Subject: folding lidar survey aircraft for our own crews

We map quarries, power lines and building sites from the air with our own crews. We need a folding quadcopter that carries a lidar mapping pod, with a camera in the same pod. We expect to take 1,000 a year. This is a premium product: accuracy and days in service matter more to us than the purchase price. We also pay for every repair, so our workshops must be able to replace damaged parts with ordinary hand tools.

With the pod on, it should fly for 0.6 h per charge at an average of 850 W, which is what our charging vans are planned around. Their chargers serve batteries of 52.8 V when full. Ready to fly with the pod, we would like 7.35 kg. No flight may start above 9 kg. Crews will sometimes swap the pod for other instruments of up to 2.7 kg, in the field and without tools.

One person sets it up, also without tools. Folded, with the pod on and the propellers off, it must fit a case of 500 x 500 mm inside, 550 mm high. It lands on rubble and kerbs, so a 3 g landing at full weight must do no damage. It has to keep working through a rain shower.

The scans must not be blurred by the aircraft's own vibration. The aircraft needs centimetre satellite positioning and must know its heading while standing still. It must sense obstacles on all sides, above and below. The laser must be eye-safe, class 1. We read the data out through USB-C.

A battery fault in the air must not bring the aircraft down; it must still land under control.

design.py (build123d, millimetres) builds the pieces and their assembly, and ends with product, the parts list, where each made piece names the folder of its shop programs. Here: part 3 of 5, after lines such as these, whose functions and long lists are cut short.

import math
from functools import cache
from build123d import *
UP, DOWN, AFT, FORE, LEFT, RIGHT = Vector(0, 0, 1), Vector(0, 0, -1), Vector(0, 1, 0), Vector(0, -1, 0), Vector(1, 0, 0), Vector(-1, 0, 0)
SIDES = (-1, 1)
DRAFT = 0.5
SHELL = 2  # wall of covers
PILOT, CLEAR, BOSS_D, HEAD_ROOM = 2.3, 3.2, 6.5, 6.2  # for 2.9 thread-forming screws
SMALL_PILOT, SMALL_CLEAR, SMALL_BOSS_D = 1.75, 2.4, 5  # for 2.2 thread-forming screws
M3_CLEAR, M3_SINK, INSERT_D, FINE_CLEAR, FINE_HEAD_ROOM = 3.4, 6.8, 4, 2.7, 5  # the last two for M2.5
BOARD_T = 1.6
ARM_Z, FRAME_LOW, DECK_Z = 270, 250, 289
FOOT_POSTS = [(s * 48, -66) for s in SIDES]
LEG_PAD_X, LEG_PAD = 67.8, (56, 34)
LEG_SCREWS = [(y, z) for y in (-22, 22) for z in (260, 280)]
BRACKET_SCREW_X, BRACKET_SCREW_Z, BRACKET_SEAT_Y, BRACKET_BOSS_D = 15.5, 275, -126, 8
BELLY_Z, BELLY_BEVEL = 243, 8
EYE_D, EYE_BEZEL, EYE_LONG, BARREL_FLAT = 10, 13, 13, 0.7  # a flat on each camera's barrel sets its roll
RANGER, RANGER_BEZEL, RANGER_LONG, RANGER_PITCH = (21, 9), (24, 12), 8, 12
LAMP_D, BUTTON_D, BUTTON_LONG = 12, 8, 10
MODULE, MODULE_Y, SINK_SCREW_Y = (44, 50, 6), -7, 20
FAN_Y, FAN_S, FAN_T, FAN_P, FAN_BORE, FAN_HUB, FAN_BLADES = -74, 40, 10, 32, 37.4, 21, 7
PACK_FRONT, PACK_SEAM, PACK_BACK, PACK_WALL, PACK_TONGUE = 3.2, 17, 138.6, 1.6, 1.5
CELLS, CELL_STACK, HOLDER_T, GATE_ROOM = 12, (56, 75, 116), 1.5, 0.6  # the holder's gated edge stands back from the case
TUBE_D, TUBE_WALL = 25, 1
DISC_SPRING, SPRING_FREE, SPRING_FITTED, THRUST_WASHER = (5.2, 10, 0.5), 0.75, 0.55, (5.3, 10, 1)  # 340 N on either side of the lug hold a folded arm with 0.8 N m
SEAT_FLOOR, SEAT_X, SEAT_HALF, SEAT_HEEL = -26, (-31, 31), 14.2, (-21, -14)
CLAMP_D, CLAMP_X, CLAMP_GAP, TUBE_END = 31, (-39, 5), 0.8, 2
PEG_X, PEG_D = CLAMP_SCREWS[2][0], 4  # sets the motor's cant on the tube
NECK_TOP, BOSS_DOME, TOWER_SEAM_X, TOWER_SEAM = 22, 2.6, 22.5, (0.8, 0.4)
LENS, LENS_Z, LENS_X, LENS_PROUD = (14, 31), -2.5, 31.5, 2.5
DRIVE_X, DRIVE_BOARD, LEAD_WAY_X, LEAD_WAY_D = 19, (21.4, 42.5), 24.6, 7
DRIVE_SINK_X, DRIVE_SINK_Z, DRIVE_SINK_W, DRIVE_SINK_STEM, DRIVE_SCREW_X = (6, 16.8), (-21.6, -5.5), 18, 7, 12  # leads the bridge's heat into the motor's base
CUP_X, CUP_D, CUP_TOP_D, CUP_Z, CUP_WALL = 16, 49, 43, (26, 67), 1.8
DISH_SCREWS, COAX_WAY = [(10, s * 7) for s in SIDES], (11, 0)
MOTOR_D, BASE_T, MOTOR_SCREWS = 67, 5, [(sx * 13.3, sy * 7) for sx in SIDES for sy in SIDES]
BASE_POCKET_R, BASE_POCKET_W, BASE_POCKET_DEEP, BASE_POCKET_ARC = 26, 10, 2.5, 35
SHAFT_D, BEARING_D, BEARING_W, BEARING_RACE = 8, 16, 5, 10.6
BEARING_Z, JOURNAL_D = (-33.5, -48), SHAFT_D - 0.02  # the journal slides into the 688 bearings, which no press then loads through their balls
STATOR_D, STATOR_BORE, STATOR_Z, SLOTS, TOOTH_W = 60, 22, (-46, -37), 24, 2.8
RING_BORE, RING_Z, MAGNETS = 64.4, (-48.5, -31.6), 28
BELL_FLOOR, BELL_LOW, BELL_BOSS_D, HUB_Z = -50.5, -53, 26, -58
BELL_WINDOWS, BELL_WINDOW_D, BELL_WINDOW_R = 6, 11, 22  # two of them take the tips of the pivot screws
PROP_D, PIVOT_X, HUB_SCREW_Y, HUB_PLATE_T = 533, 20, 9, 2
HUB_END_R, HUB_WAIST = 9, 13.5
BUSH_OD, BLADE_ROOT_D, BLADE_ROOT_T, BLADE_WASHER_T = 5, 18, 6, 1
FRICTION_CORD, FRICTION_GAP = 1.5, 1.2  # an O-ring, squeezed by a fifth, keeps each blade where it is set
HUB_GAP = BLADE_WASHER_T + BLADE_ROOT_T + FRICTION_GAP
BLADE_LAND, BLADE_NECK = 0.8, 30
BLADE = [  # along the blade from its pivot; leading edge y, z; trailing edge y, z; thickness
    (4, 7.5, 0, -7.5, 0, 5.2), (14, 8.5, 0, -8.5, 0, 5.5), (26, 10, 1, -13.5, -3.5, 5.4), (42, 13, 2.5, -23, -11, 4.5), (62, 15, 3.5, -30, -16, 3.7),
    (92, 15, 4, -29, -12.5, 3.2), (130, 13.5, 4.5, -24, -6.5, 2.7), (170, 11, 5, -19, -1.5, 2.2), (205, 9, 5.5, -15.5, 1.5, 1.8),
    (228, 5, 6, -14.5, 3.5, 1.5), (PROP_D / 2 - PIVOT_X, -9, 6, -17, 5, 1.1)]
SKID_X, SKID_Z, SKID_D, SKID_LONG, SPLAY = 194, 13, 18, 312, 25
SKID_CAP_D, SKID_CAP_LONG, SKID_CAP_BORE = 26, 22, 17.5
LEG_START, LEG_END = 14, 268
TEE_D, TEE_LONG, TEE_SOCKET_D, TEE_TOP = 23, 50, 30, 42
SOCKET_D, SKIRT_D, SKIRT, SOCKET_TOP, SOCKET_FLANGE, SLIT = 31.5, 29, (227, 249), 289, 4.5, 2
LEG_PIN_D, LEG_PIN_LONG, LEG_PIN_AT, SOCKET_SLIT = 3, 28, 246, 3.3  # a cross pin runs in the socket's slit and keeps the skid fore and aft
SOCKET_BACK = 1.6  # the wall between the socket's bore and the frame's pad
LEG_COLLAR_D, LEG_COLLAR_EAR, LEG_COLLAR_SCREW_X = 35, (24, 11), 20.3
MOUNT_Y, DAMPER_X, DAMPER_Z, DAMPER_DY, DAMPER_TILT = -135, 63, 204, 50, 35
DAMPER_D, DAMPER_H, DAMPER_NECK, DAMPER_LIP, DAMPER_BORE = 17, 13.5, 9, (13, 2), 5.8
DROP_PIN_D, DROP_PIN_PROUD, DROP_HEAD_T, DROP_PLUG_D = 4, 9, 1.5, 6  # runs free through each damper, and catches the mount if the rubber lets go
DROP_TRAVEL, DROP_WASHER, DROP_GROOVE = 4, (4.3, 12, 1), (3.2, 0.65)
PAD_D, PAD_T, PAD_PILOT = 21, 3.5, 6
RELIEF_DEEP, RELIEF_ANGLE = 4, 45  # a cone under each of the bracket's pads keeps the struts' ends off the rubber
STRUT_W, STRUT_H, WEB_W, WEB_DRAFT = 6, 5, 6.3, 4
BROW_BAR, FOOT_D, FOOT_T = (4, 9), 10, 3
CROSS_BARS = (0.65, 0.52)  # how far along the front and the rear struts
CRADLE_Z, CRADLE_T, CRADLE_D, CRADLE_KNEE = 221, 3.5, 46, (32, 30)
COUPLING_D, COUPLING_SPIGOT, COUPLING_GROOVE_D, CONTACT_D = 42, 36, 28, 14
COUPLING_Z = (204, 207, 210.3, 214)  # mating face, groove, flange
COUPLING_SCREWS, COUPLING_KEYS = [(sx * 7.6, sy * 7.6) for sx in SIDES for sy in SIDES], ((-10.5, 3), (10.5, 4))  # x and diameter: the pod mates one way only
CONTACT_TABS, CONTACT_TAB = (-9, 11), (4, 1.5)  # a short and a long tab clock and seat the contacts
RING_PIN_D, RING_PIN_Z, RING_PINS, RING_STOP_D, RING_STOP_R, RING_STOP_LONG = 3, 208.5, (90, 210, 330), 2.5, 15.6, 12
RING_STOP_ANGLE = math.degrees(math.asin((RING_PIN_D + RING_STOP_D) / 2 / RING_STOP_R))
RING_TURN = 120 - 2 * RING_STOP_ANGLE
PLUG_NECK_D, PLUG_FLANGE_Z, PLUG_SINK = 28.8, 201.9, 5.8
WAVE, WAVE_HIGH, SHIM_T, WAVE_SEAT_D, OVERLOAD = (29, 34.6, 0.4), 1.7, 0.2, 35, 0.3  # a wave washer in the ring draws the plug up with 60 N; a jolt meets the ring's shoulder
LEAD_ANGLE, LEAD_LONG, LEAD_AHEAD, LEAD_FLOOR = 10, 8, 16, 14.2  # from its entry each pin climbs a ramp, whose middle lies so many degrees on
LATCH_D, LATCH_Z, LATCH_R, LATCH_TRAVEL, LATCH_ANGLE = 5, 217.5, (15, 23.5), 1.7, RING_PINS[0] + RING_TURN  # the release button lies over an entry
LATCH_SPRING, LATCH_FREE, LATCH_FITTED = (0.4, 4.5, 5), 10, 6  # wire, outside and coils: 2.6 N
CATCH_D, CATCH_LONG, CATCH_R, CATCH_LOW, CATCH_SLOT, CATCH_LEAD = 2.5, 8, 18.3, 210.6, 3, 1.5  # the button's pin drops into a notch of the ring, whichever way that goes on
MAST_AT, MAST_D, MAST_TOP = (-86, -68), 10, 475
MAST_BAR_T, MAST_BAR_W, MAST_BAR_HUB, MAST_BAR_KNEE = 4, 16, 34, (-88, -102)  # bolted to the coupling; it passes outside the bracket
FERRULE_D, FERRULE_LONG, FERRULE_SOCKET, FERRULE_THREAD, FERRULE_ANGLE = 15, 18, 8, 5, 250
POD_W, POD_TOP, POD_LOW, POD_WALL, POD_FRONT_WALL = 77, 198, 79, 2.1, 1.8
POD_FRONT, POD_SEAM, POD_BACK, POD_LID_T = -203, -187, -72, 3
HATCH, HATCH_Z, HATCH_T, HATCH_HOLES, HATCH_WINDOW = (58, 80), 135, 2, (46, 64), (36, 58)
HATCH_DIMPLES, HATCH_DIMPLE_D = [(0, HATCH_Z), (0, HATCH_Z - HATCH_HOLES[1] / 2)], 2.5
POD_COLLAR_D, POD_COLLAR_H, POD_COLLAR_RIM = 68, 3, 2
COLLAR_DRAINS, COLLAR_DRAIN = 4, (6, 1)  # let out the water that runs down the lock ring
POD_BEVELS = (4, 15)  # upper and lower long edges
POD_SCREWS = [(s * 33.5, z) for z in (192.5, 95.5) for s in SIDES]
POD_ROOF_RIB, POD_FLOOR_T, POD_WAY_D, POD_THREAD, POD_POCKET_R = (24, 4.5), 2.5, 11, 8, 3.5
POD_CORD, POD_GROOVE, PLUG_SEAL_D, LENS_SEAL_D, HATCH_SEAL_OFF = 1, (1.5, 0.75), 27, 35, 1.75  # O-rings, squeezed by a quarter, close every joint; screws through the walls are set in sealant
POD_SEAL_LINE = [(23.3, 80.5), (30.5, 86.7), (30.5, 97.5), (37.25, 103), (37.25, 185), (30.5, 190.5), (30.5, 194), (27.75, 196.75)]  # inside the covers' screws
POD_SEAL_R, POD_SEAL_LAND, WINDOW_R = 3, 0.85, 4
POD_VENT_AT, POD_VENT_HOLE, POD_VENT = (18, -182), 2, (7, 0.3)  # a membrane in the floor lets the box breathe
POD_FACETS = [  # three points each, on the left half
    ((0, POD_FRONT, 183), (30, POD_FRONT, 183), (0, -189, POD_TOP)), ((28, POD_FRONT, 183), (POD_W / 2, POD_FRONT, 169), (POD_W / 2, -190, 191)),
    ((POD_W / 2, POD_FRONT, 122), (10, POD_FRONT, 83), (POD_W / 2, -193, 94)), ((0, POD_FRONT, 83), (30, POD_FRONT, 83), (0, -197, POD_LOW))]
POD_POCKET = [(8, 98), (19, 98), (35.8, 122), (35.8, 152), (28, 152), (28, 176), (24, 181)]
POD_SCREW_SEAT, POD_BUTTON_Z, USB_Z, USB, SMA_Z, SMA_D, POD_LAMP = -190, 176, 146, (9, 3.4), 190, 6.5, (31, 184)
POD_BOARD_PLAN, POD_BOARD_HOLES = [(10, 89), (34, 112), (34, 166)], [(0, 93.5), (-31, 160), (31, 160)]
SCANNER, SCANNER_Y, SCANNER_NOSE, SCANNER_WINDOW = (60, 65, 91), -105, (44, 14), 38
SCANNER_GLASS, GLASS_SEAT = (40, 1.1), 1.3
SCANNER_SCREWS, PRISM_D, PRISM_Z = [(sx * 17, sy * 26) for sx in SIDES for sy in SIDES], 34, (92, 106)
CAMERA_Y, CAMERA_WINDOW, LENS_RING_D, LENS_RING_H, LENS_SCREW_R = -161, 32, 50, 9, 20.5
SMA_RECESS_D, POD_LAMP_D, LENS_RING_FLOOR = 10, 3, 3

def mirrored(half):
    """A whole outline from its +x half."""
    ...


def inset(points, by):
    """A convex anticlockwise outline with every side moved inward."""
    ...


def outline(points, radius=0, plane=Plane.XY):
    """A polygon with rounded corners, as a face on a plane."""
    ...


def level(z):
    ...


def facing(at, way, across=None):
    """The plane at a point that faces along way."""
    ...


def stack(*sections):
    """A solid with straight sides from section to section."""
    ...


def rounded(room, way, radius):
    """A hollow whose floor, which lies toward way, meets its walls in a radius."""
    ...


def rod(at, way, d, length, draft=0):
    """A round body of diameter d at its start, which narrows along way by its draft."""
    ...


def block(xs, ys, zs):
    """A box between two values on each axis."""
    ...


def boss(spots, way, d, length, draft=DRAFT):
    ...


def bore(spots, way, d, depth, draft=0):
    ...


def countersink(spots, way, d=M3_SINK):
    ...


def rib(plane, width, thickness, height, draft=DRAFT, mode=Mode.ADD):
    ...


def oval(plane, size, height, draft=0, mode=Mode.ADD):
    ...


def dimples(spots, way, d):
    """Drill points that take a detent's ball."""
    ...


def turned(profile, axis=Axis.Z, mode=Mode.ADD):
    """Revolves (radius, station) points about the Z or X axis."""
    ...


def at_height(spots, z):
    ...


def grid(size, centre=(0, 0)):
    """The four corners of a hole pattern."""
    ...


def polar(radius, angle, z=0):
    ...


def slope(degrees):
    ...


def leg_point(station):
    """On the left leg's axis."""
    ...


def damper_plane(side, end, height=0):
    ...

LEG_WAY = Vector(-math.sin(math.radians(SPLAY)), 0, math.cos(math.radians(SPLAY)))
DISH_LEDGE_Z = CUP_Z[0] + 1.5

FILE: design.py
def make_rtk_dish():
    r, floor = CUP_D / 2, NECK_TOP + SHELL
    with BuildPart() as dish:
        turned([(0, NECK_TOP), (r - 6, NECK_TOP), (r, CUP_Z[0] - 1), (r, CUP_Z[0]), (r - 1.9, CUP_Z[0]), (r - 2.1, DISH_LEDGE_Z), (r - 6, DISH_LEDGE_Z), (r - 6.2, floor + 1), (r - 8, floor), (0, floor)])
        bore([(x - CUP_X, y, NECK_TOP) for x, y in DISH_SCREWS], UP, SMALL_CLEAR, SHELL)
        bore([(COAX_WAY[0] - CUP_X, COAX_WAY[1], NECK_TOP)], UP, 3, SHELL)
    return dish.part


def cup_room():
    low, top = CUP_Z
    return rounded(rod((0, 0, low), UP, CUP_D - 2 * CUP_WALL, top - low - CUP_WALL, math.degrees(math.atan((CUP_D - CUP_TOP_D) / 2 / (top - low)))), UP, CUP_WALL / 2)


def make_rtk_cup():
    low, top = CUP_Z
    with BuildPart() as cup:
        turned([(0, low), (CUP_D / 2, low), (CUP_TOP_D / 2, top), (0, top)])
        fillet(cup.edges().group_by(Axis.Z)[-1], 2.5)
        add(cup_room(), mode=Mode.SUBTRACT)
    return cup.part


def make_lamp_lens():
    with BuildPart() as lens:
        with BuildSketch():
            RectangleRounded(*LENS, 2)
        extrude(amount=LENS_PROUD, taper=20)
        rib(Plane.XY.reverse(), LENS[0] - 3, LENS[1] - 3, 1.5, 2)
        rib(level(-1.5), LENS[0] - 5.6, LENS[1] - 5.6, 2.2, 3, Mode.SUBTRACT)
    return lens.part


# ---------------------------------------------------------------- motors and propellers

BASE_LOW, POST_END = SEAT_FLOOR - BASE_T, BEARING_Z[1]
BASE_OUTSIDE = [(STATOR_BORE / 2 - 0.5, POST_END), (STATOR_BORE / 2 - 0.02, POST_END + 0.5), (STATOR_BORE / 2 - 0.02, STATOR_Z[1]), (12.5, STATOR_Z[1]), (12.5, BASE_LOW - 2), (18, BASE_LOW - 2), (18, BASE_LOW),
                (MOTOR_D / 2, BASE_LOW), (MOTOR_D / 2, SEAT_FLOOR - 0.8), (MOTOR_D / 2 - 0.8, SEAT_FLOOR)]
SEAT_R = BEARING_D / 2 - 0.005
BASE_INSIDE = [(SEAT_R + 0.3, POST_END), (SEAT_R, POST_END + 0.3), (SEAT_R, POST_END + BEARING_W), (7, POST_END + BEARING_W), (7, BEARING_Z[0]), (SEAT_R, BEARING_Z[0]), (SEAT_R, SEAT_FLOOR - 0.3), (SEAT_R + 0.3, SEAT_FLOOR)]


def make_motor_base():
    with BuildPart() as base:
        turned(BASE_OUTSIDE + BASE_INSIDE[::-1])
        with BuildSketch(level(SEAT_FLOOR)):
            for angle in (90, 270):
                SlotArc(Edge.make_circle(BASE_POCKET_R, start_angle=angle - BASE_POCKET_ARC, end_angle=angle + BASE_POCKET_ARC), BASE_POCKET_W)
        extrude(amount=-BASE_POCKET_DEEP, mode=Mode.SUBTRACT)
        bore(at_height(MOTOR_SCREWS, SEAT_FLOOR), DOWN, 3, BASE_T + 2)
        bore([(DRIVE_SCREW_X, 0, SEAT_FLOOR)], DOWN, 3, BASE_T + 0.5)
        bore([(LEAD_WAY_X, 0, SEAT_FLOOR)], DOWN, LEAD_WAY_D, BASE_T)
    return base.part


BELL_TOP = RING_Z[0] + 1.5
BELL_OUTSIDE = [(BELL_BOSS_D / 2 - 0.4, HUB_Z), (BELL_BOSS_D / 2, HUB_Z + 0.4), (BELL_BOSS_D / 2, BELL_LOW), (MOTOR_D / 2 - 1.2, BELL_LOW), (MOTOR_D / 2, BELL_LOW + 1.2), (MOTOR_D / 2, RING_Z[0]),
                (RING_BORE / 2 - 0.02, RING_Z[0]), (RING_BORE / 2 - 0.02, BELL_TOP - 0.3), (RING_BORE / 2 - 0.32, BELL_TOP)]
BELL_INSIDE = [(SHAFT_D / 2 - 0.01, HUB_Z), (SHAFT_D / 2 - 0.01, BELL_FLOOR), (STATOR_D / 2, BELL_FLOOR), (STATOR_D / 2 + 0.8, BELL_FLOOR + 0.8), (STATOR_D / 2 + 0.8, BELL_TOP)]


def make_motor_bell():
    with BuildPart() as bell:
        turned(BELL_OUTSIDE + BELL_INSIDE[::-1])
        bore([polar(BELL_WINDOW_R, 360 / BELL_WINDOWS * k, BELL_LOW) for k in range(BELL_WINDOWS)], UP, BELL_WINDOW_D, BELL_FLOOR - BELL_LOW)
        bore([(0, s * HUB_SCREW_Y, HUB_Z) for s in SIDES], UP, 3, BELL_FLOOR - HUB_Z)
    return bell.part


CLIP_Z, CLIP_GROOVE = BEARING_Z[0] + BEARING_W, (7.6, 0.9)
SHAFT_TOP, SHAFT_LOW = SEAT_FLOOR - 0.4, HUB_Z - HUB_PLATE_T + 0.2
SHAFT_OUTSIDE = [(SHAFT_D / 2 - 0.5, SHAFT_LOW), (SHAFT_D / 2 + 0.005, SHAFT_LOW + 0.5), (SHAFT_D / 2 + 0.005, BELL_FLOOR), (5, BELL_FLOOR), (5, POST_END), (JOURNAL_D / 2, POST_END), (JOURNAL_D / 2, SHAFT_TOP - 0.3), (JOURNAL_D / 2 - 0.3, SHAFT_TOP)]


def make_motor_shaft():
    with BuildPart() as shaft:
        turned([(0, SHAFT_LOW), *SHAFT_OUTSIDE, (0, SHAFT_TOP)])
        turned([(CLIP_GROOVE[0] / 2, CLIP_Z), (5, CLIP_Z), (5, CLIP_Z + CLIP_GROOVE[1]), (CLIP_GROOVE[0] / 2, CLIP_Z + CLIP_GROOVE[1])], mode=Mode.SUBTRACT)
    return shaft.part


def make_hub_plate():
    with BuildPart() as plate:
        with BuildSketch():
            SlotCenterToCenter(2 * PIVOT_X, 2 * HUB_END_R)
            Circle(HUB_WAIST)
            Circle(SHAFT_D / 2 + 0.1, mode=Mode.SUBTRACT)
            with Locations([(s * PIVOT_X, 0) for s in SIDES] + [(0, s * HUB_SCREW_Y) for s in SIDES]):
                Circle(CLEAR / 2, mode=Mode.SUBTRACT)
        extrude(amount=HUB_PLATE_T)
    return plate.part


def make_hub_bush():
    with BuildPart() as bush:
        turned([(CLEAR / 2, 0), (BUSH_OD / 2 - 0.2, 0), (BUSH_OD / 2, 0.2), (BUSH_OD / 2, HUB_GAP - 0.2), (BUSH_OD / 2 - 0.2, HUB_GAP), (CLEAR / 2, HUB_GAP)])
    return bush.part


def make_anticlockwise_blade():
    half = BLADE_ROOT_T / 2
    with BuildPart() as blade:
        for x, lead_y, lead_z, trail_y, trail_z, thick in BLADE:
            lead, trail = Vector(lead_y, lead_z), Vector(trail_y, trail_z)
            land, crest = Vector(0, BLADE_LAND / 2), lead * 0.55 + trail * 0.45
            under = thick / 2 if x < BLADE_NECK else BLADE_LAND / 2 + 0.1 * thick
            with BuildSketch(Plane.YZ.offset(x)):
                with BuildLine():
                    Line(lead - land, lead + land)
                    Spline(lead + land, crest + Vector(0, thick - under), trail + land)
                    Line(trail + land, trail - land)
                    Spline(trail - land, crest - Vector(0, under), lead - land)
                make_face()
        loft()
        turned([(0, -half), (BLADE_ROOT_D / 2 - 0.15, -half), (BLADE_ROOT_D / 2, 0), (BLADE_ROOT_D / 2 - 0.15, half), (0, half)])
        bore([(0, 0, -half)], UP, BUSH_OD + 0.2, BLADE_ROOT_T)
    return blade.part


def make_clockwise_blade():
    with BuildPart() as blade:
        add(make_anticlockwise_blade())
        mirror(about=Plane.XZ, mode=Mode.REPLACE)
    return blade.part


# ---------------------------------------------------------------- legs

def leg_bore():
    """The moulded bore of a leg socket, which is drilled out for the tube; past the tube's end a flat leaves the flange its back."""
    return rod(leg_point(SKIRT[0]), LEG_WAY, TUBE_D - 0.4, SOCKET_TOP - 3 - SKIRT[0], DRAFT).split(Plane.YZ.offset(LEG_PAD_X + SOCKET_BACK))


def leg_slit():
    return facing(leg_point(SKIRT[0]), LEG_WAY, AFT).location * block((-20, 20), (-SOCKET_SLIT / 2, SOCKET_SLIT / 2), (0, SKIRT[1] - SKIRT[0] - 1))


def leg_socket_moulding():
    half, high, face, crown = LEG_PAD[0] / 2, LEG_PAD[1] / 2, LEG_PAD_X + SOCKET_FLANGE, 0.3
    with BuildPart() as barrel:
        turned([(0, SKIRT[0]), (SKIRT_D / 2, SKIRT[0]), (SKIRT_D / 2, SKIRT[1]), (SOCKET_D / 2, SKIRT[1]), (SOCKET_D / 2, SOCKET_TOP - 0.5), (0, SOCKET_TOP + 1)])
        fillet(barrel.edges().filter_by(GeomType.CIRCLE).sort_by(Axis.Z)[-1], 5)
    with BuildPart() as socket:
        add(facing(leg_point(0), LEG_WAY, AFT).location * barrel.part)
        with BuildSketch(Plane.YZ.offset(LEG_PAD_X)) as flange:
            with Locations((0, ARM_Z)):
                Polygon((0, high + crown), (-half, high), (-half, -high), (0, -high - crown), (half, -high), (half, high), align=None)
            fillet([v for v in flange.vertices() if abs(v.X) > 1], 5)
        add(Solid.extrude(flange.sketch.face(), LEFT * (SOCKET_FLANGE + 1)) & Solid.extrude(outline([(0, -half - 1), (face - crown / 4, -half - 1), (face + crown * 3 / 4, 0), (face - crown / 4, half + 1), (0, half + 1)]), UP * DECK_Z))
        add([block((0, LEG_PAD_X), (-40, 40), (200, 320)), leg_bore(), leg_slit()], mode=Mode.SUBTRACT)
    return socket.part


def make_leg_socket():
    with BuildPart() as socket:
        add(leg_socket_moulding())
        bore([leg_point(SKIRT[0])], LEG_WAY, TUBE_D, LEG_END - SKIRT[0])
        bore([(LEG_PAD_X, y, z) for y, z in LEG_SCREWS], LEFT, M3_CLEAR, SOCKET_FLANGE + 1)
    return socket.part


def collar_section():
    """A ring with a lug, which points along x."""
    with BuildSketch() as section:
        Circle(LEG_COLLAR_D / 2)
        RectangleRounded(*LEG_COLLAR_EAR, 1.5, align=(Align.MIN, Align.CENTER))
        Circle(SKIRT_D / 2, mode=Mode.SUBTRACT)
    return section.sketch.face()


COLLAR_LONG = SKIRT[1] - SKIRT[0]


def make_leg_collar():
    ear = LEG_COLLAR_EAR[1] / 2
    with BuildPart() as collar:
        extrude(collar_section(), COLLAR_LONG)
        add(block((0, 30), (-SLIT / 2, SLIT / 2), (0, COLLAR_LONG)), mode=Mode.SUBTRACT)
        bore([(LEG_COLLAR_SCREW_X, -ear, COLLAR_LONG / 2)], AFT, M3_CLEAR, ear)
        bore([(LEG_COLLAR_SCREW_X, 0, COLLAR_LONG / 2)], AFT, 3, ear)
    return collar.part


def tee_bores():
    """For the skid from either end, and for the leg."""
    skid = [rod((0, 0, 0), AFT * s, SKID_D + 0.1, TEE_LONG / 2, -DRAFT) for s in SIDES]
    return [*skid, rod((0, 0, LEG_START), UP, TUBE_D + 0.1, TEE_TOP - LEG_START, -DRAFT), rod((0, 0, LEG_START), DOWN, TUBE_D - 2.5, LEG_START, 12)]


def make_tee():
    with BuildPart() as tee:
        boss([(0, -TEE_LONG / 2, 0)], AFT, TEE_D, TEE_LONG, 0)
        chamfer(tee.edges().filter_by(GeomType.CIRCLE), 0.8)
        turned([(0, 0), (TEE_D / 2 - 0.7, 0), (TEE_SOCKET_D / 2, LEG_START), (TEE_SOCKET_D / 2, TEE_TOP - 0.8), (TEE_SOCKET_D / 2 - 0.8, TEE_TOP), (0, TEE_TOP)])
        for hollow in tee_bores():
            add(hollow, mode=Mode.SUBTRACT)
    return tee.part


def make_skid_cap():
    with BuildPart() as cap:
        turned([(0, 0), (SKID_CAP_D / 2, 0), (SKID_CAP_D / 2, SKID_CAP_LONG), (0, SKID_CAP_LONG)])
        fillet(cap.edges().filter_by(GeomType.CIRCLE), 2.5)
        bore([(0, 0, 0)], UP, SKID_CAP_BORE, SKID_CAP_LONG - 3)
    return cap.part


# ---------------------------------------------------------------- damped mount and mast

PAD_HEIGHT = (DAMPER_H + PAD_T) / 2


def pad_point(side, end, height, inward, along=0):
    """In the middle plane of a damper's pad: toward the centre line, and toward the mount's middle."""
    plane = damper_plane(side, end, height)
    return plane.origin + plane.z_dir.cross(AFT) * (side * inward) - AFT * (end * along)


def pad(plane):
    """The ring that holds one end of a damper; rim and pilot hole lean both ways from the parting."""
    lean = PAD_T / 2 * slope(DAMPER_TILT + 2)
    with BuildPart() as ring:
        turned([(PAD_PILOT / 2, 0), (PAD_PILOT / 2 + lean, -PAD_T / 2), (PAD_D / 2 - lean, -PAD_T / 2), (PAD_D / 2, 0), (PAD_D / 2 - lean, PAD_T / 2), (PAD_PILOT / 2 + lean, PAD_T / 2)])
    add(plane.location * ring.part)


def neck_holes(height):
    """Where the drill enters each pad, and its way: the lips need a square edge."""
    return [(plane.origin, -plane.z_dir) for plane in (damper_plane(side, end, height + PAD_T / 2) for side in SIDES for end in SIDES)]


def drilled(moulding, height):
    with BuildPart() as frame:
        add(moulding)
        for at, way in neck_holes(height):
            bore([at], way, DAMPER_NECK, PAD_T)
    return frame.part


def strut_edges(start, end, width=STRUT_W):
    """The middle of either flank at a strut's two ends."""
    across = UP.cross(end - start).normalized() * (width / 2)
    return [(at - across, at + across) for at in (start, end)]


def strut(start, end):
    run = end - start
    half = UP * (STRUT_H / 2 * run.length / math.hypot(run.X, run.Y))
    sections = []
    for a, b in strut_edges(start, end):
        lean = (b - a) * 0.04
        sections.append(Face(Wire.make_polygon([a, a + lean - half, b - lean - half, b, b - lean + half, a + lean + half])))
    add(stack(*sections))


def web(upper, lower):
    """Fills the wedge where one strut rises over another."""
    sections = []
    for drop in (0, 60):
        (a, b), (d, c) = strut_edges(*(at + DOWN * drop for at in upper), WEB_W + 2 * drop * slope(WEB_DRAFT))
        sections.append(Face(Wire.make_polygon([a, b, c, d])))
    (e, f), (h, g) = strut_edges(*lower, WEB_W)
    add(stack(*sections) & Solid.extrude(Face(Wire.make_polygon([e, f, g, h])), UP * 60))


def bracket_struts():
    """The two ends of every strut of the nose bracket."""
    struts, bars = [], []
    for side in SIDES:
        front = (Vector(side * (BRACKET_SCREW_X + 6.5), BRACKET_SEAT_Y - 2, BRACKET_SCREW_Z), pad_point(side, -1, PAD_HEIGHT, 6, 5.5))
        rear = (Vector(side * (FOOT_POSTS[1][0] + 2.8), FOOT_POSTS[1][1] - 2.8, BELLY_Z - FOOT_T / 2), pad_point(side, 1, PAD_HEIGHT, 6, -5.5))
        struts += [front, rear, tuple(pad_point(side, end, PAD_HEIGHT, 0, 8) for end in SIDES)]
        bars.append([a + (b - a) * share for (a, b), share in zip((front, rear), CROSS_BARS)])
    return struts + list(zip(*bars))


def crossings(struts):
    """Each upright of the nose bracket with the cross bar that ends in it."""
    return [pair for uprights in (struts[:2], struts[3:5]) for pair in zip(uprights, struts[6:])]


def nose_bracket_moulding():
    with BuildPart() as bracket:
        struts = bracket_struts()
        for start, end in struts:
            strut(start, end)
        for upright, bar in crossings(struts):
            web(upright, bar)
        for side in SIDES:
            for end in SIDES:
                seat = damper_plane(side, end, DAMPER_H / 2)
                bore([seat.origin], -seat.z_dir, DAMPER_LIP[0], RELIEF_DEEP, -RELIEF_ANGLE)
                pad(damper_plane(side, end, PAD_HEIGHT))
        with BuildSketch(Plane.XZ.offset(-BRACKET_SEAT_Y)):
            with Locations((0, BRACKET_SCREW_Z)):
                SlotOverall(2 * BRACKET_SCREW_X + 19, BROW_BAR[1] - 3.5)
                with GridLocations(2 * BRACKET_SCREW_X, 0, 2, 1):
                    Circle(BROW_BAR[1] / 2)
        extrude(amount=BROW_BAR[0])
        add(block((-40, 40), (BRACKET_SEAT_Y, BRACKET_SEAT_Y + 10), (BRACKET_SCREW_Z - 12, BRACKET_SCREW_Z + 12)), mode=Mode.SUBTRACT)
        bore([(s * BRACKET_SCREW_X, BRACKET_SEAT_Y, BRACKET_SCREW_Z) for s in SIDES], FORE, M3_CLEAR, BROW_BAR[0])
        boss(at_height(FOOT_POSTS, BELLY_Z), DOWN, FOOT_D, FOOT_T, 0)
        add(block((-70, 70), (-90, -50), (BELLY_Z, BELLY_Z + 10)), mode=Mode.SUBTRACT)
        bore(at_height(FOOT_POSTS, BELLY_Z), DOWN, CLEAR, FOOT_T)
        bore(at_height(FOOT_POSTS, BELLY_Z - FOOT_T), DOWN, HEAD_ROOM, 12)
    return bracket.part


def make_nose_bracket():
    return drilled(nose_bracket_moulding(), PAD_HEIGHT)


def cradle_struts():
    struts, z = [], CRADLE_Z + CRADLE_T / 2
    for side in SIDES:
        for end in SIDES:
            knee = Vector(side * CRADLE_KNEE[0], MOUNT_Y + end * CRADLE_KNEE[1], z)
            struts.append((knee, pad_point(side, end, -PAD_HEIGHT, 7.5, 3.5)))
        struts.append(tuple(pad_point(side, end, -PAD_HEIGHT, 0, 8) for end in SIDES))
    return struts


def cradle_moulding():
    knee = Vector(*CRADLE_KNEE)
    with BuildPart() as cradle:
        with BuildSketch(level(CRADLE_Z)):
            with Locations((0, MOUNT_Y)):
                Circle(CRADLE_D / 2)
                for side in SIDES:
                    SlotCenterToCenter(2 * knee.length, STRUT_W + 3, rotation=side * math.degrees(math.atan2(knee.Y, knee.X)))
        extrude(amount=CRADLE_T)
        for start, end in cradle_struts():
            strut(start, end)
        for side in SIDES:
            for end in SIDES:
                pad(damper_plane(side, end, -PAD_HEIGHT))
        split(bisect_by=level(CRADLE_Z + CRADLE_T), keep=Keep.BOTTOM)
        bore([(x, MOUNT_Y + y, CRADLE_Z) for x, y in COUPLING_SCREWS], UP, FINE_CLEAR + 0.2, CRADLE_T)
        bore([(0, MOUNT_Y, CRADLE_Z)], UP, POD_WAY_D, CRADLE_T)
    return cradle.part


def make_cradle():
    return drilled(cradle_moulding(), -PAD_HEIGHT)


DAMPER_END = DAMPER_H / 2 + PAD_T + DAMPER_LIP[1]


def damper_bore():
    return rod((0, 0, -DAMPER_END), UP, DAMPER_BORE, 2 * DAMPER_END, DRAFT)


def make_damper():
    low, high = DAMPER_H / 2, DAMPER_H / 2 + PAD_T
    neck, lip = DAMPER_NECK / 2, DAMPER_LIP[0] / 2
    end = [(lip, low), (neck, low), (neck, high), (lip, high), (lip, DAMPER_END - 1), (lip - 1.2, DAMPER_END), (0, DAMPER_END)]
    with BuildPart() as damper:
        with BuildSketch(Plane.XZ):
            with BuildLine():
                Polyline(*end, *((r, -z) for r, z in end[::-1]))
                ThreePointArc((lip, -low), (DAMPER_D / 2, 0), (lip, low))
            make_face()
        revolve(axis=Axis.Z)
        add(damper_bore(), mode=Mode.SUBTRACT)
    return damper.part


DROP_CLIP_Z = DAMPER_END + DROP_WASHER[2] + DROP_TRAVEL
DROP_PIN_OUTSIDE = [(DAMPER_LIP[0] / 2, -DAMPER_END - DROP_HEAD_T), (DAMPER_LIP[0] / 2, -DAMPER_END), (DROP_PLUG_D / 2, -DAMPER_END), (DROP_PLUG_D / 2, -DAMPER_H / 2),
                    (DROP_PIN_D / 2, 1 - DAMPER_H / 2), (DROP_PIN_D / 2, DAMPER_END + DROP_PIN_PROUD - 0.4), (DROP_PIN_D / 2 - 0.4, DAMPER_END + DROP_PIN_PROUD)]


def make_drop_pin():  # its plug fills the damper's lower neck, so that this can't fold up
    floor, wide = DROP_GROOVE
    with BuildPart() as pin:
        turned([(0, DROP_PIN_OUTSIDE[0][1]), *DROP_PIN_OUTSIDE, (0, DROP_PIN_OUTSIDE[-1][1])])
        add(ring(floor, DROP_PIN_D + 1, wide, DROP_CLIP_Z), mode=Mode.SUBTRACT)
    return pin.part


MATING_Z = COUPLING_Z[0]
SOCKET_OUTSIDE = [(COUPLING_SPIGOT / 2 - 0.5, MATING_Z), (COUPLING_SPIGOT / 2, MATING_Z + 0.5), (COUPLING_SPIGOT / 2, COUPLING_Z[3]), (COUPLING_D / 2, COUPLING_Z[3]), (COUPLING_D / 2, CRADLE_Z - 0.5), (COUPLING_D / 2 - 0.5, CRADLE_Z)]
ENTRY_W, ENTRY_R = 4, COUPLING_GROOVE_D / 2 + 2.2
RING_STOP_AT = polar(RING_STOP_R, RING_PINS[0] - RING_STOP_ANGLE)
LEADS = [angle + RING_TURN - LEAD_AHEAD for angle in RING_PINS]
LEAD_PATH = [(0.5 - LEAD_LONG / 2, RING_PIN_Z), (0.5 + LEAD_LONG / 2, RING_PIN_Z - LEAD_LONG * slope(LEAD_ANGLE))]  # a pin's middle: along the groove, and its height
CATCH_ENDS = (CATCH_R - LATCH_TRAVEL - CATCH_D / 2, CATCH_R + CATCH_D / 2)
LATCH_FLOOR = LATCH_R[0] - LATCH_FITTED


def contact_tabs(way, play=0, mode=Mode.ADD):
    """From the mating face along way: the tabs of a contact insert, or their slot."""
    (start, end), (wide, deep) = CONTACT_TABS, CONTACT_TAB
    oval(facing((0, (start + end) / 2, MATING_Z), way, AFT), (end - start - play, wide - play), deep, mode=mode)

def make_coupling_socket():
    with BuildPart() as socket:
        turned([(CONTACT_D / 2, MATING_Z), *SOCKET_OUTSIDE, (CONTACT_D / 2, CRADLE_Z)])
        turned([(COUPLING_GROOVE_D / 2, COUPLING_Z[1]), (20, COUPLING_Z[1]), (20, COUPLING_Z[2]), (COUPLING_GROOVE_D / 2, COUPLING_Z[2])], mode=Mode.SUBTRACT)
        for angle in RING_PINS:  # the ring's pins come in here
            oval(facing(polar(ENTRY_R + 3, angle + RING_TURN, MATING_Z), UP, polar(1, angle + RING_TURN)), (6 + ENTRY_W, ENTRY_W), COUPLING_Z[1] - MATING_Z, mode=Mode.SUBTRACT)
        bore([RING_STOP_AT + UP * MATING_Z], UP, RING_STOP_D - 0.02, RING_STOP_LONG + 0.5)
        for x, d in COUPLING_KEYS:
            bore([(x, 0, MATING_Z)], UP, d + 0.1, 6)
        contact_tabs(UP, mode=Mode.SUBTRACT)
        bore(at_height(COUPLING_SCREWS, MATING_Z), UP, FINE_CLEAR, CRADLE_Z - MATING_Z)
        countersink(at_height(COUPLING_SCREWS, MATING_Z), UP, PLUG_SINK)
        for angle in LEADS:
            start, end = map(Vector, LEAD_PATH)
            with BuildSketch(facing(polar(LEAD_FLOOR, angle), polar(1, angle), polar(1, angle + 90))):
                SlotCenterPoint((start + end) / 2, end, RING_PIN_D)
            extrude(amount=COUPLING_SPIGOT / 2 - LEAD_FLOOR, mode=Mode.SUBTRACT)
        bore([polar(LATCH_FLOOR, LATCH_ANGLE, LATCH_Z)], polar(1, LATCH_ANGLE), LATCH_D, COUPLING_D / 2)
        slot = facing(polar(sum(CATCH_ENDS) / 2, LATCH_ANGLE, COUPLING_Z[2]), UP, polar(1, LATCH_ANGLE))
        oval(slot, (CATCH_ENDS[1] - CATCH_ENDS[0], CATCH_SLOT), CATCH_LOW + CATCH_LONG + 0.4 - COUPLING_Z[2], mode=Mode.SUBTRACT)
    return socket.part


PLUG_OUTSIDE = [(PLUG_NECK_D / 2, POD_TOP), (PLUG_NECK_D / 2, PLUG_FLANGE_Z), (COUPLING_SPIGOT / 2, PLUG_FLANGE_Z), (COUPLING_SPIGOT / 2, MATING_Z - 0.3), (COUPLING_SPIGOT / 2 - 0.3, MATING_Z)]


def make_coupling_plug():
    with BuildPart() as plug:
        turned([(CONTACT_D / 2, POD_TOP), *PLUG_OUTSIDE, (CONTACT_D / 2, MATING_Z)])
        for x, d in COUPLING_KEYS:
            bore([(x, 0, POD_TOP)], UP, d - 0.02, MATING_Z - POD_TOP)
        contact_tabs(DOWN, mode=Mode.SUBTRACT)
        bore(at_height(COUPLING_SCREWS, POD_TOP), UP, FINE_CLEAR, MATING_Z - POD_TOP)
        countersink(at_height(COUPLING_SCREWS, MATING_Z), DOWN, PLUG_SINK)
    return plug.part


RING_LOW, RING_TOP, WAVE_SEAT_Z = POD_TOP + 0.5, COUPLING_Z[3] - 0.2, PLUG_FLANGE_Z - WAVE_HIGH - SHIM_T
RING_BORE_R, RING_SHOULDER_Z, NOTCH_Z = COUPLING_SPIGOT / 2 + 0.1, PLUG_FLANGE_Z - OVERLOAD, CATCH_LOW - 0.3
RING_OUTSIDE = [(COUPLING_D / 2 - 0.8, RING_LOW), (COUPLING_D / 2, RING_LOW + 0.8), (COUPLING_D / 2, RING_TOP - 0.5), (COUPLING_D / 2 - 0.5, RING_TOP)]
RING_INSIDE = [(PLUG_NECK_D / 2 + 0.1, RING_LOW), (PLUG_NECK_D / 2 + 0.1, WAVE_SEAT_Z), (WAVE_SEAT_D / 2, WAVE_SEAT_Z), (WAVE_SEAT_D / 2, RING_SHOULDER_Z), (RING_BORE_R, RING_SHOULDER_Z),
               (RING_BORE_R, RING_TOP - CATCH_LEAD), (RING_BORE_R + CATCH_LEAD, RING_TOP)]  # its mouth pushes the catch aside as the pod is offered up
NOTCHES, NOTCH_R = [angle + RING_TURN for angle in RING_PINS], CATCH_R + 0.4


def make_lock_ring():
    with BuildPart() as ring:
        turned(RING_OUTSIDE + RING_INSIDE[::-1])
        for angle in RING_PINS:
            bore([polar(COUPLING_D / 2, angle, RING_PIN_Z)], -polar(1, angle), RING_PIN_D - 0.02, 4)
        for angle in NOTCHES:
            oval(facing(polar(NOTCH_R - 1, angle, NOTCH_Z), UP, polar(1, angle)), (CATCH_SLOT + 2, CATCH_SLOT), RING_TOP - NOTCH_Z, mode=Mode.SUBTRACT)
    return ring.part


LATCH_OUTSIDE = [(LATCH_D / 2 - 0.32, LATCH_R[0]), (LATCH_D / 2 - 0.02, LATCH_R[0] + 0.3), (LATCH_D / 2 - 0.02, LATCH_R[1] - 0.5), (LATCH_D / 2 - 0.52, LATCH_R[1])]


def make_release_button():
    with BuildPart() as button:
        turned([(0, LATCH_R[0]), *LATCH_OUTSIDE, (0, LATCH_R[1])], Axis.X)
        bore([(CATCH_R, 0, -LATCH_D / 2)], UP, CATCH_D - 0.02, LATCH_D)
    return button.part


def make_release_spring():
    wire, outside, _ = LATCH_SPRING
    return ring(outside - 2 * wire, outside, LATCH_FITTED)


def mast_bar_blank():
    with BuildPart() as bar:
        with BuildSketch():
            for start, end in ((Vector(0, MOUNT_Y), Vector(MAST_BAR_KNEE)), (Vector(MAST_BAR_KNEE), Vector(MAST_AT))):
                SlotCenterPoint((start + end) / 2, end, MAST_BAR_W)
            with Locations(MAST_AT):
                Circle(2.75, mode=Mode.SUBTRACT)
            with Locations((0, MOUNT_Y)):
                Circle(MAST_BAR_HUB / 2)
                Circle(POD_WAY_D / 2, mode=Mode.SUBTRACT)
        extrude(amount=MAST_BAR_T)
    return bar.part


def make_mast_bar():  # its hub is the nut plate of the coupling's screws
    with BuildPart() as bar:
        add(mast_bar_blank())
        bore([(x, MOUNT_Y + y, 0) for x, y in COUPLING_SCREWS], UP, 2.5, MAST_BAR_T)
    return bar.part


FERRULE_OUTSIDE = [(FERRULE_D / 2 - 0.4, 0), (FERRULE_D / 2, 0.4), (FERRULE_D / 2, FERRULE_LONG - 1), (FERRULE_D / 2 - 1, FERRULE_LONG)]
FERRULE_INSIDE = [(4, FERRULE_THREAD), (4, FERRULE_LONG - FERRULE_SOCKET), (MAST_D / 2 + 0.05, FERRULE_LONG - FERRULE_SOCKET), (MAST_D / 2 + 0.05, FERRULE_LONG - 0.3), (MAST_D / 2 + 0.35, FERRULE_LONG)]
FERRULE_WAY_Z = (FERRULE_THREAD + FERRULE_LONG - FERRULE_SOCKET) / 2


def make_mast_ferrule():
    with BuildPart() as ferrule:
        turned([(2.5, 0), *FERRULE_OUTSIDE, *FERRULE_INSIDE[::-1], (2.5, FERRULE_THREAD)])
        bore([(FERRULE_D / 2, 0, FERRULE_WAY_Z)], RIGHT, 4, FERRULE_D / 2)
    return ferrule.part


# ---------------------------------------------------------------- pod

def pod_section():
    (upper, lower), half = POD_BEVELS, POD_W / 2
    return mirrored([(half - lower, POD_LOW), (half, POD_LOW + lower - 2), (half, POD_TOP - upper), (half - upper, POD_TOP)])


def pod_hollow():
    """The inside of the housing's section follows the covers' seals, and has a rib under the coupling."""
    (rib_w, rib_t), half = POD_ROOF_RIB, inset(mirrored(POD_SEAL_LINE), POD_SEAL_LAND)[1:len(POD_SEAL_LINE)]
    return mirrored([(POD_SEAL_LINE[0][0], POD_LOW + POD_FLOOR_T), *half, (rib_w / 2 + 2, POD_TOP - POD_WALL), (rib_w / 2, POD_TOP - rib_t)])


def cover_seal_line():
    return outline(mirrored(POD_SEAL_LINE), POD_SEAL_R).outer_wire()


def hatch_seal_line():
    x, y = (size / 2 + HATCH_SEAL_OFF for size in HATCH_WINDOW)
    return outline(mirrored([(x, HATCH_Z - y), (x, HATCH_Z + y)]), WINDOW_R + HATCH_SEAL_OFF).outer_wire()


def seal_groove(plane, line, way):
    """An O-ring's groove along a line on a plane, sunk along way."""
    with BuildSketch() as band:
        add(Face(line.offset_2d(POD_GROOVE[0] / 2)))
        add(Face(line.offset_2d(-POD_GROOVE[0] / 2)), mode=Mode.SUBTRACT)
    extrude(plane * band.sketch, POD_GROOVE[1], way, mode=Mode.SUBTRACT)


def lens_screws():
    return [polar(LENS_SCREW_R, 45 + 90 * k) for k in range(4)]


def make_pod_housing():
    with BuildPart() as housing:
        extrude(outline(pod_section(), 2, Plane.XZ.offset(-POD_BACK)), POD_BACK - POD_SEAM)
        extrude(outline(pod_hollow(), 0, Plane.XZ.offset(-POD_BACK)), POD_BACK - POD_SEAM, mode=Mode.SUBTRACT)
        for y, way in ((POD_SEAM, AFT), (POD_BACK, FORE)):
            bore([(x, y, z) for x, z in POD_SCREWS], way, 2.5, POD_THREAD)
        bore([(x, MOUNT_Y + y, POD_TOP) for x, y in COUPLING_SCREWS], DOWN, 2.5, POD_ROOF_RIB[1])
        bore([(0, MOUNT_Y, POD_TOP)], DOWN, POD_WAY_D, POD_ROOF_RIB[1])
        bore([(0, SCANNER_Y, POD_LOW)], UP, SCANNER_WINDOW, POD_FLOOR_T)
        bore([(0, SCANNER_Y, POD_LOW)], UP, SCANNER_GLASS[0] + 0.2, GLASS_SEAT)
        bore([(0, CAMERA_Y, POD_LOW)], UP, CAMERA_WINDOW, POD_FLOOR_T)
        bore([(x, SCANNER_Y + y, POD_LOW) for x, y in SCANNER_SCREWS], UP, M3_CLEAR, POD_FLOOR_T)
        bore([at + Vector(0, CAMERA_Y, POD_LOW) for at in lens_screws()], UP, FINE_CLEAR, POD_FLOOR_T)
        bore([(*POD_VENT_AT, POD_LOW)], UP, POD_VENT_HOLE, POD_FLOOR_T)
        seal_groove(Plane((0, MOUNT_Y, POD_TOP)), Wire.make_circle(PLUG_SEAL_D / 2), DOWN)
        seal_groove(Plane((0, CAMERA_Y, POD_LOW)), Wire.make_circle(LENS_SEAL_D / 2), UP)
    return housing.part


def facet_planes():
    """The bevels of the pod's front, each facing outward."""
    planes = []
    for corners in POD_FACETS:
        for side in SIDES if corners[0][0] else (1,):
            a, b, c = (Vector(side * x, y, z) for x, y, z in corners)
            normal = (b - a).cross(c - a).normalized()
            planes.append(facing(a, normal if normal.Y < 0 else -normal))
    return planes


POCKET_FLOOR, SMA_SEAT = POD_FRONT + POD_FRONT_WALL, POD_SEAM - 5


def make_pod_front():
    with BuildPart() as front:
        extrude(outline(pod_section(), 2, Plane.XZ.offset(-POD_SEAM)), POD_SEAM - POD_FRONT)
        for plane in facet_planes():
            split(bisect_by=plane, keep=Keep.BOTTOM)
        extrude(pod_pocket(), POD_SEAM - POCKET_FLOOR, mode=Mode.SUBTRACT)
        bore([(x, POD_SEAM, z) for x, z in POD_SCREWS], FORE, FINE_CLEAR, 10)
        bore([(x, POD_SCREW_SEAT, z) for x, z in POD_SCREWS], FORE, FINE_HEAD_ROOM, 13)
        bore([(x, POD_SEAM, z) for x, z in POD_BOARD_HOLES], FORE, 2, POD_THREAD - 2)
        bore([(0, POD_FRONT, POD_BUTTON_Z)], AFT, BUTTON_D + 0.1, POD_FRONT_WALL)
        oval(facing((0, POD_FRONT, USB_Z), AFT, LEFT), (USB[0] + 0.2, USB[1] + 0.2), POD_FRONT_WALL, mode=Mode.SUBTRACT)
        bore([(0, POD_SEAM, SMA_Z)], FORE, SMA_D, 15)
        bore([(0, SMA_SEAT, SMA_Z)], FORE, SMA_RECESS_D, 11)
        bore([(POD_LAMP[0], POD_SEAM, POD_LAMP[1])], FORE, POD_LAMP_D + 0.1, 16)
        seal_groove(Plane.XZ.offset(-POD_SEAM), cover_seal_line(), FORE)
    return front.part


def pod_pocket():
    return outline(mirrored(POD_POCKET), POD_POCKET_R, Plane.XZ.offset(-POD_SEAM))


HATCH_SCREWS = grid(HATCH_HOLES, (0, HATCH_Z))


def pod_back_blank():
    with BuildPart() as back:
        extrude(outline(pod_section(), 2), POD_LID_T)
        bore(at_height(POD_SCREWS, 0), UP, FINE_CLEAR, POD_LID_T)
        with BuildSketch(), Locations((0, HATCH_Z)):
            RectangleRounded(*HATCH_WINDOW, WINDOW_R)
        extrude(amount=POD_LID_T, mode=Mode.SUBTRACT)
    return back.part


def make_pod_back():
    with BuildPart() as back:
        add(pod_back_blank())
        bore(at_height(HATCH_SCREWS, 0), UP, 2.5, POD_LID_T)
        seal_groove(Plane.XY, hatch_seal_line(), UP)
        seal_groove(level(POD_LID_T), cover_seal_line(), DOWN)
    return back.part


def pod_hatch_blank():
    with BuildPart() as hatch:
        with BuildSketch(), Locations((0, HATCH_Z)):
            RectangleRounded(*HATCH, 3)
        extrude(amount=HATCH_T)
        bore(at_height(HATCH_SCREWS, 0), UP, FINE_CLEAR, HATCH_T)
    return hatch.part


def make_pod_hatch():
    with BuildPart() as hatch:
        add(pod_hatch_blank())
        dimples(at_height(HATCH_DIMPLES, 0), UP, HATCH_DIMPLE_D)
    return hatch.part


def collar_drains():
    with BuildPart() as drains:
        for k in range(COLLAR_DRAINS // 2):
            rib(facing((0, 0, 0), UP, polar(1, 45 + k * 360 / COLLAR_DRAINS)), POD_COLLAR_D + 2, *COLLAR_DRAIN, 5)
    return drains.part


def make_pod_collar():  # sheds rain from the coupling
    inside = COUPLING_D / 2 + 0.3
    with BuildPart() as collar:
        turned([(inside, 0), (POD_COLLAR_D / 2, 0), (POD_COLLAR_D / 2 - 0.05, POD_COLLAR_RIM), (inside + 2, POD_COLLAR_H), (inside + 0.05, POD_COLLAR_H)])
        add(collar_drains(), mode=Mode.SUBTRACT)
    return collar.part


LENS_GLASS = (CAMERA_WINDOW + 2, 2)
LENS_RING_OUTSIDE = [(LENS_RING_D / 2 - 1, -LENS_RING_H), (LENS_RING_D / 2, 1 - LENS_RING_H), (LENS_RING_D / 2, 0)]
LENS_RING_INSIDE = [(LENS_GLASS[0] / 2 + 0.5, -LENS_RING_H), (LENS_GLASS[0] / 2 + 0.05, 0.5 - LENS_RING_H), (LENS_GLASS[0] / 2 + 0.05, -LENS_RING_FLOOR), (CAMERA_WINDOW / 2, -LENS_RING_FLOOR), (CAMERA_WINDOW / 2, 0)]


def make_lens_ring():
    with BuildPart() as ring:
        turned(LENS_RING_OUTSIDE + LENS_RING_INSIDE[::-1])
        bore(lens_screws(), DOWN, FINE_CLEAR, LENS_RING_H)
        bore([at - UP * LENS_RING_H for at in lens_screws()], UP, FINE_HEAD_ROOM, LENS_RING_H - LENS_RING_FLOOR)
    return ring.part


def make_pod_board():
    with BuildPart() as bare:
        extrude(outline(mirrored(POD_BOARD_PLAN)), BOARD_T)
        bore(at_height(POD_BOARD_HOLES, 0), UP, SMALL_CLEAR, BOARD_T)
    return bare.part


# ---------------------------------------------------------------- bought parts

def screw(kind, d, length):
    """Cap, button, countersunk or pan head; the head bears on z = 0, or lies flush with it if countersunk."""
    r, head = d / 2, {"cap": {2: 3.8, 2.5: 4.5, 3: 5.5, 5: 8.5}, "button": {2.5: 4.7, 3: 5.7, 5: 9.5}, "sunk": {2.5: 5.6, 3: 6.7}, "pan": {2.2: 4.2, 2.9: 5.5}}[kind][d] / 2
    crown = {"cap": [(r, 0), (head, 0), (head, 0.9 * d), (head - 0.1 * d, d)], "button": [(r, 0), (head, 0), (head, 0.1 * d), (0.75 * head, 0.38 * d), (0.4 * head, 0.55 * d)],
             "sunk": [(r, r - head), (head, 0)], "pan": [(r, 0), (head, 0), (head, 0.48 * d), (0.66 * head, 0.83 * d)]}[kind]
    tip, top = [(0.2 * r, -length), (r, 0.8 * d - length)] if kind == "pan" else [(0.76 * r, -length), (r, 0.12 * d - length)], crown[-1][1]
    with BuildPart() as fastener:
        turned([(0, -length), *tip, *crown, (0, top)])
        with BuildSketch(level(top)):
            if kind == "pan":
                Rectangle(d, 0.25 * d)
                Rectangle(0.25 * d, d)
            else:
                RegularPolygon(d * (0.4 if kind == "cap" else 0.3), 6, major_radius=False)
        extrude(amount=-0.4 * d, mode=Mode.SUBTRACT)
    return fastener.part


def ring(inside, outside, height, z=0):
    """A tube, washer, insert or bearing ring."""
    with BuildPart() as part:
        turned([(inside / 2, z), (outside / 2, z), (outside / 2, z + height), (inside / 2, z + height)])
    return part.part


def dowel(d, length):
    with BuildPart() as pin:
        turned([(0, 0), (0.4 * d, 0), (d / 2, 0.1 * d), (d / 2, length - 0.1 * d), (0.4 * d, length), (0, length)])
    return pin.part


def disc(d, height):
    with BuildPart() as part:
        boss([(0, 0, 0)], UP, d, height, 0)
    return part.part


def make_lock_nut():
    with BuildPart() as nut:
        with BuildSketch():
            RegularPolygon(2.75, 6, major_radius=False)
        extrude(amount=2.4)
        boss([(0, 0, 2.4)], UP, 5.2, 1.6, 12)
        bore([(0, 0, 0)], UP, 3, 4)
    return nut.part


def make_shaft_clip():
    with BuildPart() as clip:
        with BuildSketch():
            with Locations((0, 0.3)):
                Circle(5)
            with Locations((0, -4.4)):
                Rectangle(6.6, 3.6)
            Circle(CLIP_GROOVE[0] / 2, mode=Mode.SUBTRACT)
            Rectangle(1.8, 10, align=(Align.CENTER, Align.MAX), mode=Mode.SUBTRACT)
        extrude(amount=0.8)
    return clip.part


def make_drop_clip():
    with BuildPart() as clip:
        with BuildSketch():
            Circle(3.5)
            Circle(DROP_GROOVE[0] / 2, mode=Mode.SUBTRACT)
            Rectangle(4, 2.7, align=(Align.MIN, Align.CENTER), mode=Mode.SUBTRACT)
        extrude(amount=0.6)
    return clip.part


def contacts(way, length):
    """A round insert for the contacts, with its tabs at the mating face."""
    with BuildPart() as insert:
        boss([(0, 0, MATING_Z)], way, CONTACT_D - 0.1, length, 0)
        contact_tabs(way, 0.1)
    return insert.part


def make_disc_spring():
    inside, outside, thick = DISC_SPRING
    with BuildPart() as spring:
        turned([(inside / 2, 0), (outside / 2, SPRING_FREE - thick), (outside / 2, SPRING_FREE), (inside / 2, thick)])
    return spring.part


def make_drop_washer():
    hole, d, thick = DROP_WASHER
    with BuildPart() as washer:
        Cylinder(d / 2, thick, align=(Align.CENTER, Align.CENTER, Align.MIN))
        fillet(washer.edges().filter_by(GeomType.CIRCLE).sort_by(Axis.Z)[-1], 0.2 * thick)  # the punch rolls one edge over
        Hole(hole / 2)
    return washer.part


def make_thrust_washer():
    """Its chamfer leads it into the fork."""
    inside, outside, thick = THRUST_WASHER
    with BuildPart() as washer:
        turned([(inside / 2, 0), (outside / 2, 0), (outside / 2, thick - 0.4), (outside / 2 - 0.7, thick), (inside / 2, thick)])
    return washer.part


def o_ring(inside, d=FRICTION_CORD):
    with BuildPart() as cord:
        Torus((inside + d) / 2, d / 2)
    return cord.part


def laid_o_ring(line):
    """An O-ring as it lies in a groove that is not round."""
    with BuildPart() as cord:
        with BuildSketch(facing(line @ 0, line % 0)):
            Circle(POD_CORD / 2)
        sweep(path=line)
    return cord.part


def make_wave_washer():
    (inside, outside, thick), turns = WAVE, range(0, 360, 10)
    wave = (WAVE_HIGH - thick) / 2
    rims = [Edge.make_spline([polar(d / 2, a, wave + wave * math.cos(math.radians(3 * a))) for a in turns], periodic=True) for d in (inside, outside)]
    with BuildPart() as washer:
        extrude(Face.make_surface_from_curves(*rims), thick, UP)
    return washer.part


def arm_tube(length):
    """Drawn where its motor seat is, with the hole for the seat's peg."""
    with BuildPart() as tube:
        add(ring(TUBE_D - 2 * TUBE_WALL, TUBE_D, length, TUBE_END - length).rotate(Axis.Y, 90))
        bore([(PEG_X, 0, -TUBE_D / 2)], UP, PEG_D, 2 * TUBE_WALL)
    return tube.part


def make_leg_tube():
    with BuildPart() as tube:
        add(ring(TUBE_D - 2 * TUBE_WALL, TUBE_D, LEG_END - LEG_START, LEG_START))
        bore([(0, -TUBE_D / 2, LEG_PIN_AT)], AFT, LEG_PIN_D + 0.05, TUBE_D)
    return tube.part


def make_stator():
    low, high = STATOR_Z
    with BuildPart() as stator:
        with BuildSketch(level(low)):
            Circle(18)
            with PolarLocations(STATOR_D / 2 - 6.5, SLOTS):
                Rectangle(12, TOOTH_W)
            with PolarLocations(STATOR_D / 2 - 0.75, SLOTS):
                Rectangle(1.2, 5.8)
            Circle(STATOR_BORE / 2, mode=Mode.SUBTRACT)
        extrude(amount=high - low)
        with BuildSketch(level(low - 2.5)):  # coils
            with PolarLocations(23.75, SLOTS):
                Trapezoid(5.9, 8.5, 85, rotation=90)
        extrude(amount=high - low + 5)
    return stator.part


def make_magnet_ring():
    with BuildPart() as rotor:
        add(ring(RING_BORE, MOTOR_D, RING_Z[1] - RING_Z[0], RING_Z[0]))
        with BuildSketch(level(STATOR_Z[0] - 0.5)):
            with PolarLocations(STATOR_D / 2 + 0.4, MAGNETS):
                Rectangle(2, 5.6, align=(Align.MIN, Align.CENTER))
        extrude(amount=STATOR_Z[1] - STATOR_Z[0] + 1)
    return rotor.part


def camera(barrel, bezel, length, proud):
    """A camera module that goes in from outside and looks along z."""
    with BuildPart() as module:
        turned([(0, -length), (barrel / 2, -length), (barrel / 2, 0), (bezel / 2, 0), (bezel / 2 - 0.3, proud), (0.36 * bezel, proud), (0.26 * bezel, proud - 0.12 * bezel),
                (0.18 * bezel, proud - 0.12 * bezel), (0.1 * bezel, proud - 0.07 * bezel), (0, proud - 0.05 * bezel)])
        add(block((barrel / 2 - BARREL_FLAT, barrel), (-barrel, barrel), (-length, 0)), mode=Mode.SUBTRACT)
    return module.part


def make_ranger():
    with BuildPart() as ranger:
        oval(Plane.XY.reverse(), RANGER, RANGER_LONG)
        oval(Plane.XY, RANGER_BEZEL, 0.8)
        bore([(s * RANGER_PITCH / 2, 0, 0.8) for s in SIDES], DOWN, 9, 2, 30)
    return ranger.part


def make_beacon():
    r = LAMP_D / 2
    with BuildPart() as lamp:
        turned([(0, -6), (r, -6), (r, 0), (r + 1.5, 0), (r + 1, 2), (r - 1, 4.5), (r - 3.5, 5.8), (0, 6.2)])
    return lamp.part


def make_work_light():
    r = LAMP_D / 2
    with BuildPart() as lamp:
        turned([(0, -6), (r, -6), (r, 0), (r + 1, 0), (r + 0.5, 0.7), (0, 0.9)])
    return lamp.part


def make_button():
    r = BUTTON_D / 2
    with BuildPart() as button:
        turned([(0, -BUTTON_LONG), (r, -BUTTON_LONG), (r, 0), (r + 1.2, 0), (r + 0.6, 1), (r - 0.6, 1), (r - 0.6, 0.3), (r - 1, 0.3), (r - 1, 1.1), (0, 1.1)])
    return button.part


def make_fan_frame():
    with BuildPart() as frame:
        with BuildSketch():
            RectangleRounded(FAN_S, FAN_S, 3.4)
            Circle(FAN_BORE / 2, mode=Mode.SUBTRACT)
            with GridLocations(FAN_P, FAN_P, 2, 2):
                Circle(1.75, mode=Mode.SUBTRACT)
        extrude(amount=FAN_T)
        with BuildSketch():
            Circle(FAN_HUB / 2)
            with PolarLocations(14.5, 3, 90):
                Rectangle(9.5, 3.8)
        extrude(amount=2)
        boss([(0, 0, 2)], UP, 3, 5, 0)
    return frame.part


def make_fan_rotor():
    with BuildPart() as rotor:
        boss([(0, 0, 2.1)], UP, FAN_HUB, FAN_T - 2.6, 0)
        bore([(0, 0, 2.1)], UP, 3.05, 5)
        with PolarLocations(13.6, FAN_BLADES), Locations(Location((0, 0, 5.9), (40, 0, 0))):
            Box(8.4, 9, 0.8)
    return rotor.part


def unit(size):
    """A boxed module that stands on z = 0."""
    with BuildPart() as module:
        with BuildSketch():
            RectangleRounded(*size[:2], 1)
        extrude(amount=size[2])
    return module.part


def make_vision_module():
    with BuildPart() as module:
        add(unit(MODULE))
        bore([(0, s * SINK_SCREW_Y, MODULE[2]) for s in SIDES], DOWN, 3, MODULE[2] - 1)
    return module.part


def make_cell_stack():
    width, height, length = CELL_STACK
    with BuildPart() as cells:
        Box(width - 4, length, height - 4, align=(Align.CENTER, Align.MAX, Align.CENTER))
        with BuildSketch(Plane.XZ), GridLocations(width / CELLS, 0, CELLS, 1):
            RectangleRounded(width / CELLS - 0.1, height, 1.5)
        extrude(amount=length)
    return cells.part


SOCKET_FACE_Y, PLUG_FACE_Y = PACK_FRONT, PACK_FRONT + 1
